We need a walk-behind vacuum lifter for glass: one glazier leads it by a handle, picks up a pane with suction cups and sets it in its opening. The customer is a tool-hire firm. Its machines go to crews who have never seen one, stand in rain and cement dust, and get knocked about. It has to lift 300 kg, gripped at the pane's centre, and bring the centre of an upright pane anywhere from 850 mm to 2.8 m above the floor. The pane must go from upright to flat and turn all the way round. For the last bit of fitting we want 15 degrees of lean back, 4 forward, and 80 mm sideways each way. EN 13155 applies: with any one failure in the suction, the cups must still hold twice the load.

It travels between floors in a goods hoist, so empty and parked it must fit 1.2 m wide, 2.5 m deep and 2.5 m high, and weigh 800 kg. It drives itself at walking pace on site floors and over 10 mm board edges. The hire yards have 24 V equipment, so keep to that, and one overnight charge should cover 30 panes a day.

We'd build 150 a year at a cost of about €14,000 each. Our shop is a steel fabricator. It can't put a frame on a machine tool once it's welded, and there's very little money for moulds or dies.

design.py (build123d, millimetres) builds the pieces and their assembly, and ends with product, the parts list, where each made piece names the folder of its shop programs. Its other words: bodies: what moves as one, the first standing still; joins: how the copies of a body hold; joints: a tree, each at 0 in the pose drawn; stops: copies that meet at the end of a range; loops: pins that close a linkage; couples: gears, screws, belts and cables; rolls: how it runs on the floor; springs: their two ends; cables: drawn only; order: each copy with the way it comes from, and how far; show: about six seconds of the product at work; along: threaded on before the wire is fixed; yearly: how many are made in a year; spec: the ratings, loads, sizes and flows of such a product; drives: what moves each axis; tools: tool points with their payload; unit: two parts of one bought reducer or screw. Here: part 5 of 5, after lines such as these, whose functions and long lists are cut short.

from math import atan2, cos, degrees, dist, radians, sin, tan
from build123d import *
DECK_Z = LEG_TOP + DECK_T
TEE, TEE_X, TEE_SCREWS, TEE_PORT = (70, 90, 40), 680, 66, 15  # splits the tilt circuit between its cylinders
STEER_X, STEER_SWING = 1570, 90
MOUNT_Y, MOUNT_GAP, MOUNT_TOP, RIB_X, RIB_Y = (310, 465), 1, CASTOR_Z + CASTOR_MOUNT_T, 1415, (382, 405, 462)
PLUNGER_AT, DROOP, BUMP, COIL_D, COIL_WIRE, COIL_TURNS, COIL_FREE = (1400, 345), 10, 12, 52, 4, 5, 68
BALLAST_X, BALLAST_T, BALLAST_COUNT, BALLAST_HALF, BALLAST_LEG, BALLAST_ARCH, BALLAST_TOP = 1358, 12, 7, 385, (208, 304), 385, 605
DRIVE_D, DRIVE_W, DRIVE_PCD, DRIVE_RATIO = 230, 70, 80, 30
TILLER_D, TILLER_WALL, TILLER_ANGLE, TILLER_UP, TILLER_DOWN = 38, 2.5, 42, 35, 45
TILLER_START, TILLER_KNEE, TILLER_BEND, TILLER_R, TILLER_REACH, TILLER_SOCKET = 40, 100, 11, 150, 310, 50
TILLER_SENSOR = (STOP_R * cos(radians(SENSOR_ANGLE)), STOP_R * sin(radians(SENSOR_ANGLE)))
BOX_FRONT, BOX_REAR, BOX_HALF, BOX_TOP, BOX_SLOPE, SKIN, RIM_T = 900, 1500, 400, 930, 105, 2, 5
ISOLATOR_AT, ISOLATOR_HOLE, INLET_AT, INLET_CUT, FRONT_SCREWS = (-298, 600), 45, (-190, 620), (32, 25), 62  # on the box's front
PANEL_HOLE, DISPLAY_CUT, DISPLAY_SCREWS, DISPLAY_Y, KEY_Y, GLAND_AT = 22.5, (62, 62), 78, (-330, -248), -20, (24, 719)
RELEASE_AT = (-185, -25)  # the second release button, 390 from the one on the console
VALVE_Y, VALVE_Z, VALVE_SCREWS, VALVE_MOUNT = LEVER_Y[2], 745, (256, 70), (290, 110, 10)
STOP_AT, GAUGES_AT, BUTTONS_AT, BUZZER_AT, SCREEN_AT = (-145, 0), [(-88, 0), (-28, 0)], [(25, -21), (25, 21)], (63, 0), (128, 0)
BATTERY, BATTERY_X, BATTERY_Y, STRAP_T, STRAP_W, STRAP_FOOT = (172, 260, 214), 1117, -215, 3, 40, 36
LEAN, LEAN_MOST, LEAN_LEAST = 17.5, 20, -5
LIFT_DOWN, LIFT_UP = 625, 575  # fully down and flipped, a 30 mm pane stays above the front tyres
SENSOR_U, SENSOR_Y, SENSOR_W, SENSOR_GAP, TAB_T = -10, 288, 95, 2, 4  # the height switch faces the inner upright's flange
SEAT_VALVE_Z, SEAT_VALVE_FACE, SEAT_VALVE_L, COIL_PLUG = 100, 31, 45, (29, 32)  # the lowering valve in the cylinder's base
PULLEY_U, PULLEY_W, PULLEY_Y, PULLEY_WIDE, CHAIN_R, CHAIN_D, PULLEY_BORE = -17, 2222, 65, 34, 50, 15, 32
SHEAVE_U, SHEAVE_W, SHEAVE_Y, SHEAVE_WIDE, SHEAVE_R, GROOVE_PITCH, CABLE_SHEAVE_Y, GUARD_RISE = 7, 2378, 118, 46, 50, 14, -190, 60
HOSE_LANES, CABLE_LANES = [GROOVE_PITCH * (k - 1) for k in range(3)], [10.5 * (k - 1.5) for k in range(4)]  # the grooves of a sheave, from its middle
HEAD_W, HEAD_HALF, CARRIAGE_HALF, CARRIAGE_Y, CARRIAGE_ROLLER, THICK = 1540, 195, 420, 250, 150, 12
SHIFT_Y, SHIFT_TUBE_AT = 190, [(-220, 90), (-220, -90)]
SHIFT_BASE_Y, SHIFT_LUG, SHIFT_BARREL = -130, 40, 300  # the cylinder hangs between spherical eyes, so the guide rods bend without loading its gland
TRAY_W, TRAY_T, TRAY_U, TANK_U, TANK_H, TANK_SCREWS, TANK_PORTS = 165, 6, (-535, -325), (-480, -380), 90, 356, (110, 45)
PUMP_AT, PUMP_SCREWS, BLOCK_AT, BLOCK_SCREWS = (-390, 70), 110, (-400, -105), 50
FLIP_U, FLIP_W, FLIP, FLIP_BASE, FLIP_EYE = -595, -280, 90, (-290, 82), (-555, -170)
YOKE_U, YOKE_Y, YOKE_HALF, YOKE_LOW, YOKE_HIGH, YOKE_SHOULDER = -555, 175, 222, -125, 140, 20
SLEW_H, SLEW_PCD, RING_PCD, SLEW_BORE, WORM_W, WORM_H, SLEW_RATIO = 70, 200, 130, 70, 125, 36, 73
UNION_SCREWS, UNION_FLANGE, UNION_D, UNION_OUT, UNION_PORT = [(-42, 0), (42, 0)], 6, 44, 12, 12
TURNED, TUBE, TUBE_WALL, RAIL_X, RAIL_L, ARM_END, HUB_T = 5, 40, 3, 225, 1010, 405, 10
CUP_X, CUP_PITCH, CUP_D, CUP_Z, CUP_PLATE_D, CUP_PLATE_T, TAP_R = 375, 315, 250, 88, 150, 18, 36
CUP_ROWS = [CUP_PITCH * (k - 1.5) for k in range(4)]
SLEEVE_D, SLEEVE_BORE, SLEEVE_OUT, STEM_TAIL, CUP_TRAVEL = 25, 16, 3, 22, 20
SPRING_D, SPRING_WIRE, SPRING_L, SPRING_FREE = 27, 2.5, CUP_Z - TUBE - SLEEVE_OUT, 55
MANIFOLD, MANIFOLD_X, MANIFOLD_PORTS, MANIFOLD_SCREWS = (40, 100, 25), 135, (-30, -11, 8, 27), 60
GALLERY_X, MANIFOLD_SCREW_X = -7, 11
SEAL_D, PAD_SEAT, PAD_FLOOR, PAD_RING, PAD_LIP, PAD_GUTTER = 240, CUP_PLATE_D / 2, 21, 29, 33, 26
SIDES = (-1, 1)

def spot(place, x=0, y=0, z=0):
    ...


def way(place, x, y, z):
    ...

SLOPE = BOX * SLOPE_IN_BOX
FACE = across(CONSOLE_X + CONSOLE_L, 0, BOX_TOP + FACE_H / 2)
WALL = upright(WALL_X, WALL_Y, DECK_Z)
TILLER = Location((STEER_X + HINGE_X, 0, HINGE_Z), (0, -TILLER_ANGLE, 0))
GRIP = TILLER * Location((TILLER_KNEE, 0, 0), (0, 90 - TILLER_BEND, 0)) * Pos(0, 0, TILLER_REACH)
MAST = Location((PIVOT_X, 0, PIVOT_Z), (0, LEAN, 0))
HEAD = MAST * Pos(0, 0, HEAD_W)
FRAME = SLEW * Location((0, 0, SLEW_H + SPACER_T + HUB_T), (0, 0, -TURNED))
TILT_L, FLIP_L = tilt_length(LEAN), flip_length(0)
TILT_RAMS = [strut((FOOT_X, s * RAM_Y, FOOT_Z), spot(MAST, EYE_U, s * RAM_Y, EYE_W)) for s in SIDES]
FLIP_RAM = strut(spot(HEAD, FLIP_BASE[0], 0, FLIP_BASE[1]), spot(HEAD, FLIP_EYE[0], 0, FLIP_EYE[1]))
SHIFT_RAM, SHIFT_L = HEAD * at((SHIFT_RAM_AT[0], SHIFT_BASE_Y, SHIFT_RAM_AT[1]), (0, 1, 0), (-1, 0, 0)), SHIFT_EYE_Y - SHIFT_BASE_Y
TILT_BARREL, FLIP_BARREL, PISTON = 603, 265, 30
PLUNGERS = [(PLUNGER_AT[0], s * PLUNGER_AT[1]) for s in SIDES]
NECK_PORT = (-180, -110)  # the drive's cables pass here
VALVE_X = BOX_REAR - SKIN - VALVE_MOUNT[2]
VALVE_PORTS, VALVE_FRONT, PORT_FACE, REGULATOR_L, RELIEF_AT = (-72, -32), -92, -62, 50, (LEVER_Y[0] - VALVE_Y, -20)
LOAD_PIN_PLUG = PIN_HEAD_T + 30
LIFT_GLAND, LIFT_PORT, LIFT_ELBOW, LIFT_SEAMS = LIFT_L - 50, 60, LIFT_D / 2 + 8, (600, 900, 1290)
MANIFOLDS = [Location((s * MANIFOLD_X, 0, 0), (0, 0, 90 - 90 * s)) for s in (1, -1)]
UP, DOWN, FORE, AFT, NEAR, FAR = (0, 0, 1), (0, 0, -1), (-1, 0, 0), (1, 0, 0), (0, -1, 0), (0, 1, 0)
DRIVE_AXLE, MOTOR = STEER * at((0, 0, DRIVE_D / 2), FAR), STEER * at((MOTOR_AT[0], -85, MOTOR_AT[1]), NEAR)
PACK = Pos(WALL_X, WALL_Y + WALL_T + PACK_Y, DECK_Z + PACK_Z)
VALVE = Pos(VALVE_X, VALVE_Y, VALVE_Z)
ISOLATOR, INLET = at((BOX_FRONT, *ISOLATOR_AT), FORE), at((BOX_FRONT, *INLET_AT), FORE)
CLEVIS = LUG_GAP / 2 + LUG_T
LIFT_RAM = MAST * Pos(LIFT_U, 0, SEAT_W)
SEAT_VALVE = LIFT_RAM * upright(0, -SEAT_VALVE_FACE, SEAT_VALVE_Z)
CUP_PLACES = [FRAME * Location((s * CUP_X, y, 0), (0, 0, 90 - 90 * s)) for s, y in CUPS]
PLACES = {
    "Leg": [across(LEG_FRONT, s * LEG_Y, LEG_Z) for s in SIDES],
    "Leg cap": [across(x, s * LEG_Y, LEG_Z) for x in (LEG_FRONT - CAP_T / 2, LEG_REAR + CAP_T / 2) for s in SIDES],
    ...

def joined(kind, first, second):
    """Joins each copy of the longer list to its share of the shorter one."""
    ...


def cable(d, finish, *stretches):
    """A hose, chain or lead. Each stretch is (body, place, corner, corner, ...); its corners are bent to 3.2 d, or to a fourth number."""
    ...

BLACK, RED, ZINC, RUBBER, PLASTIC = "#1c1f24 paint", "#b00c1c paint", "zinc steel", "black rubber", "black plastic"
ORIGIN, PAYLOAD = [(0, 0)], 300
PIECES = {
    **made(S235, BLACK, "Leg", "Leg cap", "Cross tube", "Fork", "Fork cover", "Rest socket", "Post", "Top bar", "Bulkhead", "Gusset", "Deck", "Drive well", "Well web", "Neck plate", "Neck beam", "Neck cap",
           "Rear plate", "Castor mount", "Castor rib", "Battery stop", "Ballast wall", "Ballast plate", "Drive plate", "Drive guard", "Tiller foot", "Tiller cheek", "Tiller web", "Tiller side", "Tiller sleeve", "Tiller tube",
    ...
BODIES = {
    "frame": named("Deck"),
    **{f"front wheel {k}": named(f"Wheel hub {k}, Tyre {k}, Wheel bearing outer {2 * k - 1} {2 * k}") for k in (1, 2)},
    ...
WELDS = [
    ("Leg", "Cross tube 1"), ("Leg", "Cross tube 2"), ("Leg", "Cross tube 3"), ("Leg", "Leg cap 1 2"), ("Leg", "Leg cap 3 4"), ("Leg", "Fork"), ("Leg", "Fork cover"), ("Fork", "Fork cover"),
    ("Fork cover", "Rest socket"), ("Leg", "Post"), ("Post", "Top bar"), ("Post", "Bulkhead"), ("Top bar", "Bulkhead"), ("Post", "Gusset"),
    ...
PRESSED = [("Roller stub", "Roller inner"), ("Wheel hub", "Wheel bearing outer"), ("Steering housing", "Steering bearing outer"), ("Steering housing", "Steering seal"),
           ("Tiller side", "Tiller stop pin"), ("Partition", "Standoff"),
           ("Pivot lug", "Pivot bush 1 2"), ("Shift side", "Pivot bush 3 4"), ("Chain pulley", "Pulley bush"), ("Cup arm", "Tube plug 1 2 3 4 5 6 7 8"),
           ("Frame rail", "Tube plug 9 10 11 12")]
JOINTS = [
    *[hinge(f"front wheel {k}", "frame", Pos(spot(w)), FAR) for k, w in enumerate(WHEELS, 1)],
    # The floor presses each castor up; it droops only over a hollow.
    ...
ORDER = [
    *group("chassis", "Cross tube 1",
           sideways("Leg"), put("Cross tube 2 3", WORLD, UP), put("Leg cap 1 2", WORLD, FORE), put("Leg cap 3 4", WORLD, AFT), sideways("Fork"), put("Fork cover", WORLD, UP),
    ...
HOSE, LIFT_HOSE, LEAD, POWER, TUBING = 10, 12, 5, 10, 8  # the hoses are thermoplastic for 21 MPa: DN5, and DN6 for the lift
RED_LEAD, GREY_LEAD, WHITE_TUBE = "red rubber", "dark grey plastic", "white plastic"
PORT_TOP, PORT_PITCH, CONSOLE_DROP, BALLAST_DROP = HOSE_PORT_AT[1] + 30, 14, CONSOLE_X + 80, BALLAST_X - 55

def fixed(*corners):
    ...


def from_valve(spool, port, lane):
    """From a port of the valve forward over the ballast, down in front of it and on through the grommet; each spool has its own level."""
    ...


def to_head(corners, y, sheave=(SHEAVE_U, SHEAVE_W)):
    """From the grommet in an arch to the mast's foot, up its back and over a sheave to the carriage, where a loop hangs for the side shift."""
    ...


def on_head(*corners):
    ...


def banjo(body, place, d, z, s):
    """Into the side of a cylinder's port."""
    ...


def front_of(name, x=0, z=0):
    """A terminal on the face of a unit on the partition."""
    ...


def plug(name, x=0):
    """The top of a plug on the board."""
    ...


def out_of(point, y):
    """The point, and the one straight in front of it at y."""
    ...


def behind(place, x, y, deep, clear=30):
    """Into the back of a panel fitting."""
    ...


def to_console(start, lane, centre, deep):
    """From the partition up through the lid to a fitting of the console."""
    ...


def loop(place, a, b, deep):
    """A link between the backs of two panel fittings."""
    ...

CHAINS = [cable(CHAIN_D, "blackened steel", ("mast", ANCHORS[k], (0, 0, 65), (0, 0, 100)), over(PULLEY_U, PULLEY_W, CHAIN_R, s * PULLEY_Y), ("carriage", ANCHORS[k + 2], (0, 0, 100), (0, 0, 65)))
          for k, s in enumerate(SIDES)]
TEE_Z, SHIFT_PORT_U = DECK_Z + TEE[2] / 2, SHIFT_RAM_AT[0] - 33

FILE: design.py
HOSES = [
    *[cable(14, RUBBER, fixed(start := spot(PACK, 92, y), (1270, *start[1:]), (1325, start[1], VALVE_Z), (VALVE_X + VALVE_FRONT - 12, start[1], VALVE_Z))) for y in (-30, 30)],
    cable(LIFT_HOSE, RUBBER, fixed(*from_valve(0, 0, 0), (690, 0, 700, 90), (570, 0, 620)),
          ("mast", LIFT_RAM, (LIFT_ELBOW + 80, 0, 350), (LIFT_ELBOW, 0, 350, 50), (LIFT_ELBOW, 0, LIFT_PORT + 10))),
    *[cable(HOSE, RUBBER, *to_head(from_valve(1, port, s * 28), s * (SHEAVE_Y - GROOVE_PITCH)), on_head((-200, s * 86, 38), (-260, s * 86, 38), *corners), banjo("flip barrel", FLIP_RAM, 73, z, s))
      for port, s, z, corners in ((0, 1, 55, [(-320, 90, 60)]), (1, -1, FLIP_BARREL - 43, [(-400, -100, 5), (-481, -95, -20)]))],
    *[cable(HOSE, RUBBER, *to_head(from_valve(2, port, 56 - port * PORT_PITCH), SHEAVE_Y + (1 - port) * GROOVE_PITCH), on_head(*corners, (SHIFT_PORT_U, SHIFT_BASE_Y + z, -15), (SHIFT_PORT_U, SHIFT_BASE_Y + z, -55)),
            banjo("shift barrel", SHIFT_RAM, 50, z, 1))
      for port, z, corners in ((0, SHIFT_BARREL - 43, [(-200, 127, -15)]), (1, 55, [(-200, 60, -15), (-255, 60, -15), (-255, SHIFT_BASE_Y + 55, -15)]))],
    *[cable(HOSE, RUBBER, *to_head(from_valve(3, port, -42 - port * PORT_PITCH), -SHEAVE_Y - port * GROOVE_PITCH), on_head((-200, y, 0), (-343, y, 0), (-343, y, -200), (-470, y - 20, -258)),
            ("yoke", HEAD, (-565, y - 20, -260), (-610, y - 20, -235), (-610, y - 20, -90), (YOKE_U - WORM_H - 10, end, 0), (YOKE_U - WORM_H, end, 45), (YOKE_U - WORM_H, end, WORM_W - 42)))
      for port, y, end in ((0, -110, -170), (1, -124, -202))],
    *[cable(HOSE, RUBBER, fixed(*from_valve(4, port, s * TEE_PORT), (790, s * TEE_PORT, TEE_Z), (TEE_X + TEE[0] / 2 + 12, s * TEE_PORT, TEE_Z))) for port, s in enumerate((1, -1))],
    *[cable(HOSE, RUBBER, fixed((x, s * (TEE[1] / 2 + 12), TEE_Z), (x, s * y, TEE_Z), *corners), banjo(f"tilt barrel {k}", TILT_RAMS[k - 1], 62, z, -s))
      for k, s in enumerate(SIDES, 1) for x, y, z, corners in ((TEE_X + TEE_PORT, 120, 55, []), (TEE_X - TEE_PORT, 230, TILT_BARREL - 55, [(TEE_X + 90, s * 240, 420)]))],
]

# Vacuum: two circuits, A on the near side and B on the far side, each from its pump through its tank, the valve block below that pump and the union to four cups that lie crosswise.
TRAY_GAP, TANK_TOP = sum(TANK_U) / 2, TRAY_W + TRAY_T + TANK_H
PORT_X, TAP_X, TAP_Z = MANIFOLD_X + GALLERY_X, CUP_X - TAP_R - 22, CUP_Z - 15

TUBES = [tube_ for s, u, turn, cups in zip(SIDES, TANK_U, (FRAME, FRAME * Rot(0, 0, 180)), ((1, 6, 7, 4), (8, 3, 2, 5))) for tube_ in (
    cable(TUBING, RUBBER, on_head((TRAY_GAP, s * (SHIFT_Y - 72), 116), (TRAY_GAP, s * 88, 116), (TRAY_GAP, s * 88, TANK_TOP + 35), (u, s * TANK_PORTS[0], TANK_TOP + 35), (u, s * TANK_PORTS[0], TANK_TOP))),
    cable(TUBING, RUBBER, on_head((u, s * TANK_PORTS[1], TANK_TOP), (u, s * TANK_PORTS[1], TANK_TOP + 35), (TRAY_GAP, s * 70, TANK_TOP + 35), (TRAY_GAP, s * 70, -35), (TRAY_GAP, s * 175, -35),
                                  (TRAY_GAP, s * 175, BLOCK_AT[1] + 36))),
    cable(TUBING, WHITE_TUBE, on_head((BLOCK_AT[0], s * 175, BLOCK_AT[1] - 36), (BLOCK_AT[0], s * 175, -180), (BLOCK_AT[0], s * 65, -180), (BLOCK_AT[0], s * 65, -250), (BLOCK_AT[0] - 70, s * 65, -262)),
          ("yoke", HEAD, (-565, s * 65, -250), (-565, s * 65, -200), (-512, s * 72, -130), (-508, s * 72, 12), (-508, s * UNION_PORT, 12), (YOKE_U + THICK + UNION_FLANGE, s * UNION_PORT, 12))),
    cable(TUBING, WHITE_TUBE, ("cup frame", turn, (UNION_PORT, 0, UNION_OUT), (UNION_PORT, 0, 50), (50, -105, 15), (PORT_X, -105, 10), (PORT_X, -MANIFOLD[1] / 2 - 18, 10))),
    *[cable(TUBING, WHITE_TUBE, ("cup frame", turn, (PORT_X, port, MANIFOLD[2] + 18), (PORT_X, port, TAP_Z + rise), (side * 150, 0.8 * row, TAP_Z + rise)),
            (f"cup {k}", turn, (side * (TAP_X - 20), row, TAP_Z), (side * TAP_X, row, TAP_Z)))
      for k, port, row, side, rise in zip(cups, MANIFOLD_PORTS, CUP_ROWS, (1, -1, -1, 1), (0, 9, 18, 0))])]

# Supply rails, from two 12 V 75 Ah batteries in series, the isolator in their minus line. The 15 A charger feeds them from the inlet through a 20 A fuse.
#   24 V 180 A on 25 mm2, through the main fuse and the contactor: pump controller (130 A peak), which drives the power pack's motor on two cables, or traction
#   controller (90 A peak), which drives the traction motor on a three-phase cable and holds it off while the pump runs. The key and the stop button lie in the
#   contactor's coil circuit, so either cuts every drive, drops the brake and shuts the lowering valve; tilt and flip then hang on their holding valves.
#   24 V 3 A, through its own fuse and the key: both controllers' logic and the displays.
#   24 V 15 A, through its own fuse, live with the key off or during a stop so that the cups hold: vacuum board, with 5 A for each circuit and 2 A for the buttons.
#   9 V, from a cell on the vacuum board: the alarm alone.
# Controller inputs: Hall sensors (drive signal cable); throttle, belly button and tiller switch (tiller cable); height switch; the pump controller's link;
#   the charger's inhibit contact (two cores; it opens while the mains are on, and there is no travel unless it is closed).
# Controller outputs: the brake (1.5 A, drive signal cable) and the contactor's coil.
# Pump controller inputs: the valve's ten lever switches (one cable); the load pin (two cores, a broken one counts as overload);
#   the vacuum board's two permits (four cores; each is live while its circuit is released or its vacuum is good, and the pump will not run to lift without both).
# Pump controller outputs: the pump motor, and the lowering valve (0.8 A, from behind the contactor), live only while the lift lever stands at lower.
# Vacuum board: each circuit has its own seven-core cable for pump (2.5 A), vacuum switches, sender and attach coil, and its own gauge. The release coils have a
#   third cable, dead on both cores until both release buttons have been held for 2 s; the buttons are fed through the key and the stop button.
#   The valves and the board stay attached or released by themselves. While attached, low vacuum, a blown fuse, a broken core or a dead supply sounds the alarm.
POLES = [spot(b, s * 50, -95, BATTERY[2] + 12) for b in PLACES["Battery"] for s in SIDES]
WELL_X, WELL_Y = STEER_X + NECK_PORT[0], NECK_PORT[1]


def above(point, z):
    return (*point[:2], z)


def to_pumps(start, lane, level, groove, *corners):
    """From the partition through the grommet and over the cable sheave to the head."""
    z = PORT_TOP - 5 - level * PORT_PITCH
    return cable(TUBING, GREY_LEAD, *to_head([*out_of(start, lane), (start[0], lane, z), (BOX_FRONT - 50, lane, z)], CABLE_SHEAVE_Y + CABLE_LANES[groove], (PULLEY_U, PULLEY_W)), on_head(*corners))


LEADS = [
    # Power: battery link, plus to the fuse, contactor, both controllers and the pump motor, and back to minus
    cable(POWER, RUBBER, fixed(POLES[1], above(POLES[1], 460), above(POLES[2], 460), POLES[2])),
    cable(POWER, RED_LEAD, fixed(POLES[3], above(POLES[3], (end := front_of("Fuse box", 24))[2]), end)),
    cable(POWER, RED_LEAD, fixed(*out_of(front_of("Fuse box", -30), 30), *out_of(front_of("Contactor", -15, 15), 30)[::-1])),
    cable(POWER, RED_LEAD, fixed(*out_of(front_of("Contactor", -15, -15), 30), *out_of(front_of("Controller", 49, -15), 30)[::-1])),
    cable(POWER, RED_LEAD, fixed(*out_of(front_of("Contactor", 18, 15), 15), *out_of(front_of("Pump controller", -5, -45), 15)[::-1])),
    *[cable(POWER, colour, fixed(end := spot(PACK, 76, 0, z), (BALLAST_DROP + 15, *end[1:]), (BALLAST_DROP + 15, 45, end[2]), *out_of(front_of("Pump controller", 30, z - 160), 45)[::-1]))
      for colour, z in ((RED_LEAD, 165), (RUBBER, 195))],
    cable(POWER, RUBBER, fixed(*out_of(front_of("Pump controller", -35, -45), -48), *out_of(front_of("Controller", -49, 40), -48)[::-1])),
    cable(POWER, RUBBER, fixed(*out_of(front_of("Controller", -65, -15), -170), *behind(ISOLATOR, 12, 0, 45, 85))),
    cable(POWER, RUBBER, fixed(start := spot(ISOLATOR, -12, 0, -45), above(POLES[0], start[2]), POLES[0])),
    # Charger and its inhibit, contactor coil, key, the board's supply and permits, displays, the valve's lever switches, the controllers' link and the lowering valve
    cable(7, GREY_LEAD, fixed(*behind(INLET, 0, 0, 28)[::-1], (958, 20, INLET_AT[1]), (930, 95, INLET_AT[1] - 40), (930, 95, 330), spot(WALL, -110, 136, 35))),
    cable(LEAD, RED_LEAD, ("frame", WALL, (40, 170, 22), (40, 480, 22), (80, 480, 22))),
    cable(LEAD, RUBBER, ("frame", WALL, (-90, 170, 22), (-90, 285, 22))),
    cable(LEAD, GREY_LEAD, ("frame", WALL, (-60, 170, 22), (-60, 285, 22))),
    cable(LEAD, GREY_LEAD, ("frame", WALL, (5, 355, 30), (65, 355, 30))),
    cable(LEAD, RED_LEAD, fixed(*out_of(front_of("Fuse box", 0, 10), 50), (1280, KEY_Y + 5, 740), *behind(SLOPE, KEY_Y + 5, 0, 36))),
    cable(LEAD, RED_LEAD, fixed(*out_of(front_of("Controller", 32, 10), KEY_Y - 10), *behind(SLOPE, KEY_Y, -6, 36, 60))),
    cable(LEAD, RED_LEAD, fixed(*out_of(plug("Supply", -2.5), 50), *out_of(front_of("Fuse box", -20, 20), 50)[::-1])),
    cable(LEAD, RUBBER, fixed(*out_of(plug("Supply", 2.5), 35), *out_of(front_of("Controller", -65, 5), 35)[::-1])),
    cable(LEAD, GREY_LEAD, fixed(*out_of(plug("Permit"), 65), *out_of(front_of("Pump controller", -20, 10), 65)[::-1])),
    cable(LEAD, GREY_LEAD, fixed(*out_of(front_of("Controller", 0, 20), DISPLAY_Y[1] - 10), *behind(SLOPE, DISPLAY_Y[1] - 10, 10, 24, 60))),
    cable(LEAD, GREY_LEAD, loop(SLOPE, (DISPLAY_Y[0], -10), (DISPLAY_Y[1], -10), 24)),
    cable(7, GREY_LEAD, fixed(start := spot(VALVE, VALVE_FRONT, -95, 20), (1360, *start[1:]), (1330, 55, start[2]), *out_of(front_of("Pump controller", 35, -17), 55)[::-1])),
    cable(LEAD, GREY_LEAD, fixed(*out_of(front_of("Pump controller", -38, -20), 12), (1150, 12, 720), *out_of(front_of("Controller", 65, 35), 12)[::-1])),
    cable(LEAD, GREY_LEAD, fixed(*out_of(start := front_of("Pump controller", -20, 35), -30), (start[0], -30, PORT_TOP), (BOX_FRONT - 50, -30, PORT_TOP), (690, -45, 700, 90), (570, -50, 620)),
          ("mast", SEAT_VALVE, (95, 250, COIL_PLUG[1]), (0, 250, COIL_PLUG[1], 50), (0, *COIL_PLUG))),
    # Console: stop button, attach and release buttons, alarm, gauges and battery display
    cable(LEAD, GREY_LEAD, to_console(front_of("Contactor", 5, -18), -140, (STOP_AT[0] - 5, 0), 45)),
    cable(LEAD, GREY_LEAD, to_console(plug("Buttons"), 25, (BUTTONS_AT[0][0] + 5, BUTTONS_AT[0][1]), 40)),
    cable(LEAD, GREY_LEAD, loop(FACE, *[(x - 5, y) for x, y in BUTTONS_AT], 40)),
    cable(LEAD, GREY_LEAD, fixed(*behind(FACE, STOP_AT[0] + 5, 0, 45)[::-1], *behind(FACE, BUTTONS_AT[0][0], BUTTONS_AT[0][1] - 6, 40, 35))),
    *[cable(LEAD, GREY_LEAD, fixed(*behind(FACE, *panel, deep)[::-1], (CONSOLE_DROP + 25, panel[0], 830), *behind(SLOPE, *slope, back, 45)))
      for panel, deep, slope, back in (((BUTTONS_AT[1][0] + 5, BUTTONS_AT[1][1]), 40, RELEASE_AT, 40), ((STOP_AT[0], 6), 45, (KEY_Y - 5, 3), 36))],
    cable(LEAD, GREY_LEAD, to_console(plug("Alarm"), 60, BUZZER_AT, 35)),
    *[cable(LEAD, GREY_LEAD, to_console(plug(f"Gauge {c}"), lane, centre, 30)) for c, lane, centre in zip("AB", (-10, 5), GAUGES_AT)],
    cable(LEAD, GREY_LEAD, to_console(front_of("Controller", 16, 35), 15, SCREEN_AT, 24)),
    # Head: each circuit's pump and valve block, the load pin and the release coils
    to_pumps(plug("Head B"), -64, 0, 3, (-200, -160, -40), (-228, -130, -40), (-228, 148, -40), (-275, 148, 20), (PUMP_AT[0] + 29, SHIFT_Y - 42, 20)),
    to_pumps(plug("Head A"), -73, 0, 1, (-200, -162, 5), (-280, -162, 20), (-320, 42 - SHIFT_Y, 20), (PUMP_AT[0] + 29, 42 - SHIFT_Y, 20)),
    *[cable(TUBING, GREY_LEAD, on_head((PUMP_AT[0], s * 166, PUMP_AT[1] - 72), (PUMP_AT[0], s * 166, BLOCK_AT[1] + 36))) for s in SIDES],
    to_pumps(front_of("Pump controller", -38, 10), -68, 1, 2, (-200, -145, 28), (FLIP_BASE[0], -145, 28), (FLIP_BASE[0], -145, FLIP_BASE[1]), (FLIP_BASE[0], -CLEVIS - LOAD_PIN_PLUG, FLIP_BASE[1])),
    to_pumps(plug("Release"), -82, 0, 0, (-200, -162, -18), (-290, -175, -20), (-310, -175, -90), (BLOCK_AT[0] + 45, -175, -90)),
    cable(LEAD, GREY_LEAD, on_head(*[(u, s * 172, -125) for u, s in ((BLOCK_AT[0] + 45, -1), (-330, -1), (-330, 1), (BLOCK_AT[0] + 45, 1))])),
    # Height switch, traction motor, its sensors and brake, tiller switch and tiller head
    cable(LEAD, GREY_LEAD, fixed(*out_of(front_of("Controller", -32, -38), 45), (BOX_FRONT + 50, 45, PORT_TOP), (BOX_FRONT - 50, 45, PORT_TOP), (690, 180, 680, 90), (570, 220, 520)),
          ("mast", MAST, (50, SENSOR_Y, SENSOR_W), (SENSOR_U + 16, SENSOR_Y, SENSOR_W))),
    *[cable(d, RUBBER, fixed(*out_of(start := front_of("Controller", x, -30), WELL_Y + off),
                             *[(u, WELL_Y + off, z) for u, z in ((BALLAST_DROP, start[2]), (BALLAST_DROP, BALLAST_ARCH - 11), (WELL_X - off, BALLAST_ARCH - 11), (WELL_X - off, 100))],
                             (WELL_X - off, -182, 100), (WELL_X - off, -182, 140)),  # the loop is slack for the steering
            ("drive", MOTOR, (-65, off, 20), (-60, off, 20))) for d, x, off in ((12, 32, 8), (7, 0, -8))],
    cable(3, RUBBER, ("tiller", TILLER, *[(TILLER_SENSOR[0], y, TILLER_SENSOR[1]) for y in (TILLER_D / 2 - 20, -12)], (TILLER_START, -8, -8), (TILLER_KNEE, -4, -9),
                      spot(TILLER.inverse() * GRIP, 9, 0, TILLER_SOCKET))),
    cable(7, RUBBER, fixed(*out_of(front_of("Controller", 49, 30), 0), (1150, 0, 620), (1400, 0, GLAND_AT[1]), (1440, *GLAND_AT), (BOX_REAR + 45, *GLAND_AT), (BOX_REAR + 40, GLAND_AT[0], GLAND_AT[1] - 60), (BOX_REAR + 25, 45, 610)),
          ("tiller", TILLER, (25, 0, 70), (20, 0, 0), (TILLER_KNEE, 0, 0, TILLER_R), spot(TILLER.inverse() * GRIP, -9, 0, TILLER_SOCKET))),
]
CABLES = CHAINS + HOSES + TUBES + LEADS

product = {
    "name": "Walk-behind vacuum glazing robot",
    "yearly": 150,
    "pieces": PIECES,
    "bodies": BODIES,
    "joins": [*[j for pair in WELDS for j in joined("weld", *pair)], *[j for pair in PRESSED for j in joined("press", *pair)], *joined("overmould", "Cup pad", "Cup plate"),
              *joined("glue", "Wheel hub", "Tyre"), *joined("glue", "Box shell", "Ramp plate")],
    "joints": JOINTS,
    "stops": [{"joint": "steering", "at": s * STEER_SWING, "between": [f"Tiller cheek-{k}", "Neck plate-1"]} for k, s in enumerate(SIDES, 1)]
             + [{"joint": "tiller", "at": angle, "between": ["Tiller stop pin-1", "Tiller cheek-1"]} for angle in (-TILLER_UP, TILLER_DOWN)]
             + [{"joint": f"castor rise {k}", "at": z, "between": pair} for k in (1, 2)
                for z, pair in ((-DROOP, [f"Plunger washer-{k}", f"Plunger bearing-{k}"]), (BUMP, [f"Castor rib-{k}", "Deck-1"]))]
             + [{"joint": f"cup {k}", "at": z, "between": [f"{name}-{k}", f"Cup sleeve-{k}"]} for k in range(1, 9) for z, name in ((0, "Stem washer"), (-CUP_TRAVEL, "Cup plate"))],
    "springs": [{"copy": f"Cup spring-{k}", "from": ["cup frame", spot(c, 0, 0, CUP_Z - SPRING_L)], "to": [f"cup {k}", spot(c, 0, 0, CUP_Z)]} for k, c in enumerate(CUP_PLACES, 1)]
               + [{"copy": f"Castor spring-{k}", "from": ["frame", (x, y, DECK_Z)], "to": [f"castor mount {k}", (x, y, MOUNT_TOP)]} for k, (x, y) in enumerate(PLUNGERS, 1)],
    "loops": [*[{"between": [f"tilt rod {k}", "mast"], "at": spot(r, 0, 0, TILT_L), "axis": FAR} for k, r in enumerate(TILT_RAMS, 1)],
              {"between": ["shift rod", "carriage"], "at": spot(SHIFT_RAM, 0, 0, SHIFT_L), "axis": way(SHIFT_RAM, *FAR)},
              {"between": ["flip rod", "yoke"], "at": spot(FLIP_RAM, 0, 0, FLIP_L), "axis": FAR}],
    "couples": [{"follows": "carriage", "drive": "lift", "ratio": 1, "cable": True},
                {"follows": "drive rotor", "drive": "drive wheel", "ratio": -DRIVE_RATIO, "between": ["Drive rotor-1", "Drive hub-1"], "unit": True},
                {"follows": "worm", "drive": "rotation", "ratio": SLEW_RATIO, "between": ["Slew worm-1", "Slew ring-1"], "unit": True}],
    "rolls": {"along": FORE, "wheels": [["front wheel 1", "Tyre-1"], ["front wheel 2", "Tyre-2"], ["drive wheel", "Drive wheel-1"], ["castor wheel 1", "Castor wheel-1"], ["castor wheel 2", "Castor wheel-2"]]},
    # The cylinders are rated at 12 MPa at their shortest lever, their peak at the relief valve's 16 MPa (the lift: what friction and its line leave of 7.5 MPa;
    # the flip: 13 kN, and its own relief's 15, on the 117 mm lever it has where the pane's moment is greatest); both tilt cylinders share the one entry.
    # Only the traction motor has a true brake: the others are held by the lowering valve, holding valves, a closed spool and the self-locking worm
    "drives": [{"joint": "drive wheel", "by": ["Drive motor-1", "Drive rotor-1"], "rated": 60, "peak": 150, "speed": 550, "brake": True},
               {"joint": "tilt", "by": ["Tilt barrel-1", "Tilt rod-1"], "rated": 12000, "peak": 16000, "speed": 2, "brake": True},
               {"joint": "lift", "by": ["Lift barrel-1", "Lift rod-1"], "rated": 11700, "peak": 12700, "speed": 50, "brake": True},
               {"joint": "side shift", "by": ["Shift barrel-1", "Shift rod-1"], "rated": 11000, "peak": 15000, "speed": 30, "brake": True},
               {"joint": "flip", "by": ["Flip barrel-1", "Flip rod-1"], "rated": 1520, "peak": 1750, "speed": 4, "brake": True},
               {"joint": "rotation", "by": ["Slew motor-1", "Slew worm-1"], "rated": 600, "peak": 900, "speed": 6, "brake": True}],
    # The pumps start at -78 kPa and stop at -82; the alarm sounds at -75. There the four cups of one circuit alone, sealed at 240 mm, draw with 13.6 kN. At a friction of 0.5
    # that holds 2.3 times the payload upright, and 2.06 times at the flip's worst angle, 27 deg (EN 13155 asks for 2).
    "tools": [{"on": "Frame hub-1", "at": spot(FRAME, 0, 0, CUP_Z + PAD_LIP), "payload_kg": PAYLOAD}],
    "cables": CABLES,
    "order": ORDER,
    "show": [{"move": {"tilt": -LEAN, "lift": -450}, "seconds": 1.2}, {"move": {"flip": FLIP}, "seconds": 1}, {"move": {"flip": 0, "lift": -100, "tilt": -5}, "seconds": 1.2},
             {"move": {"roll": 400, "rotation": 90 + TURNED, "tiller": 15}, "seconds": 1.3}, {"move": {"lift": 400, "tilt": -LEAN, "side shift": 80}, "seconds": 1.3},
             {"move": {"steering": 35, "side shift": -60, "rotation": TURNED}, "seconds": 1}],
    "spec": {"grams": 800000, "volts": 24,
             "work": [{"drive": "lift", "by": "fluid", "out": "carriage", "travel": LIFT_DOWN + LIFT_UP, "newtons": 9.81 * PAYLOAD, "rated": 11700}],
             "flows": [{"of": "air", "bar": 0.8, "in": spot(FRAME * m, GALLERY_X, -MANIFOLD[1] / 2 - 15, 10), "out": spot(FRAME * m, GALLERY_X, MANIFOLD_PORTS[-1], MANIFOLD[2] + 15), "bore": 5}
                       for m in MANIFOLDS]},
}
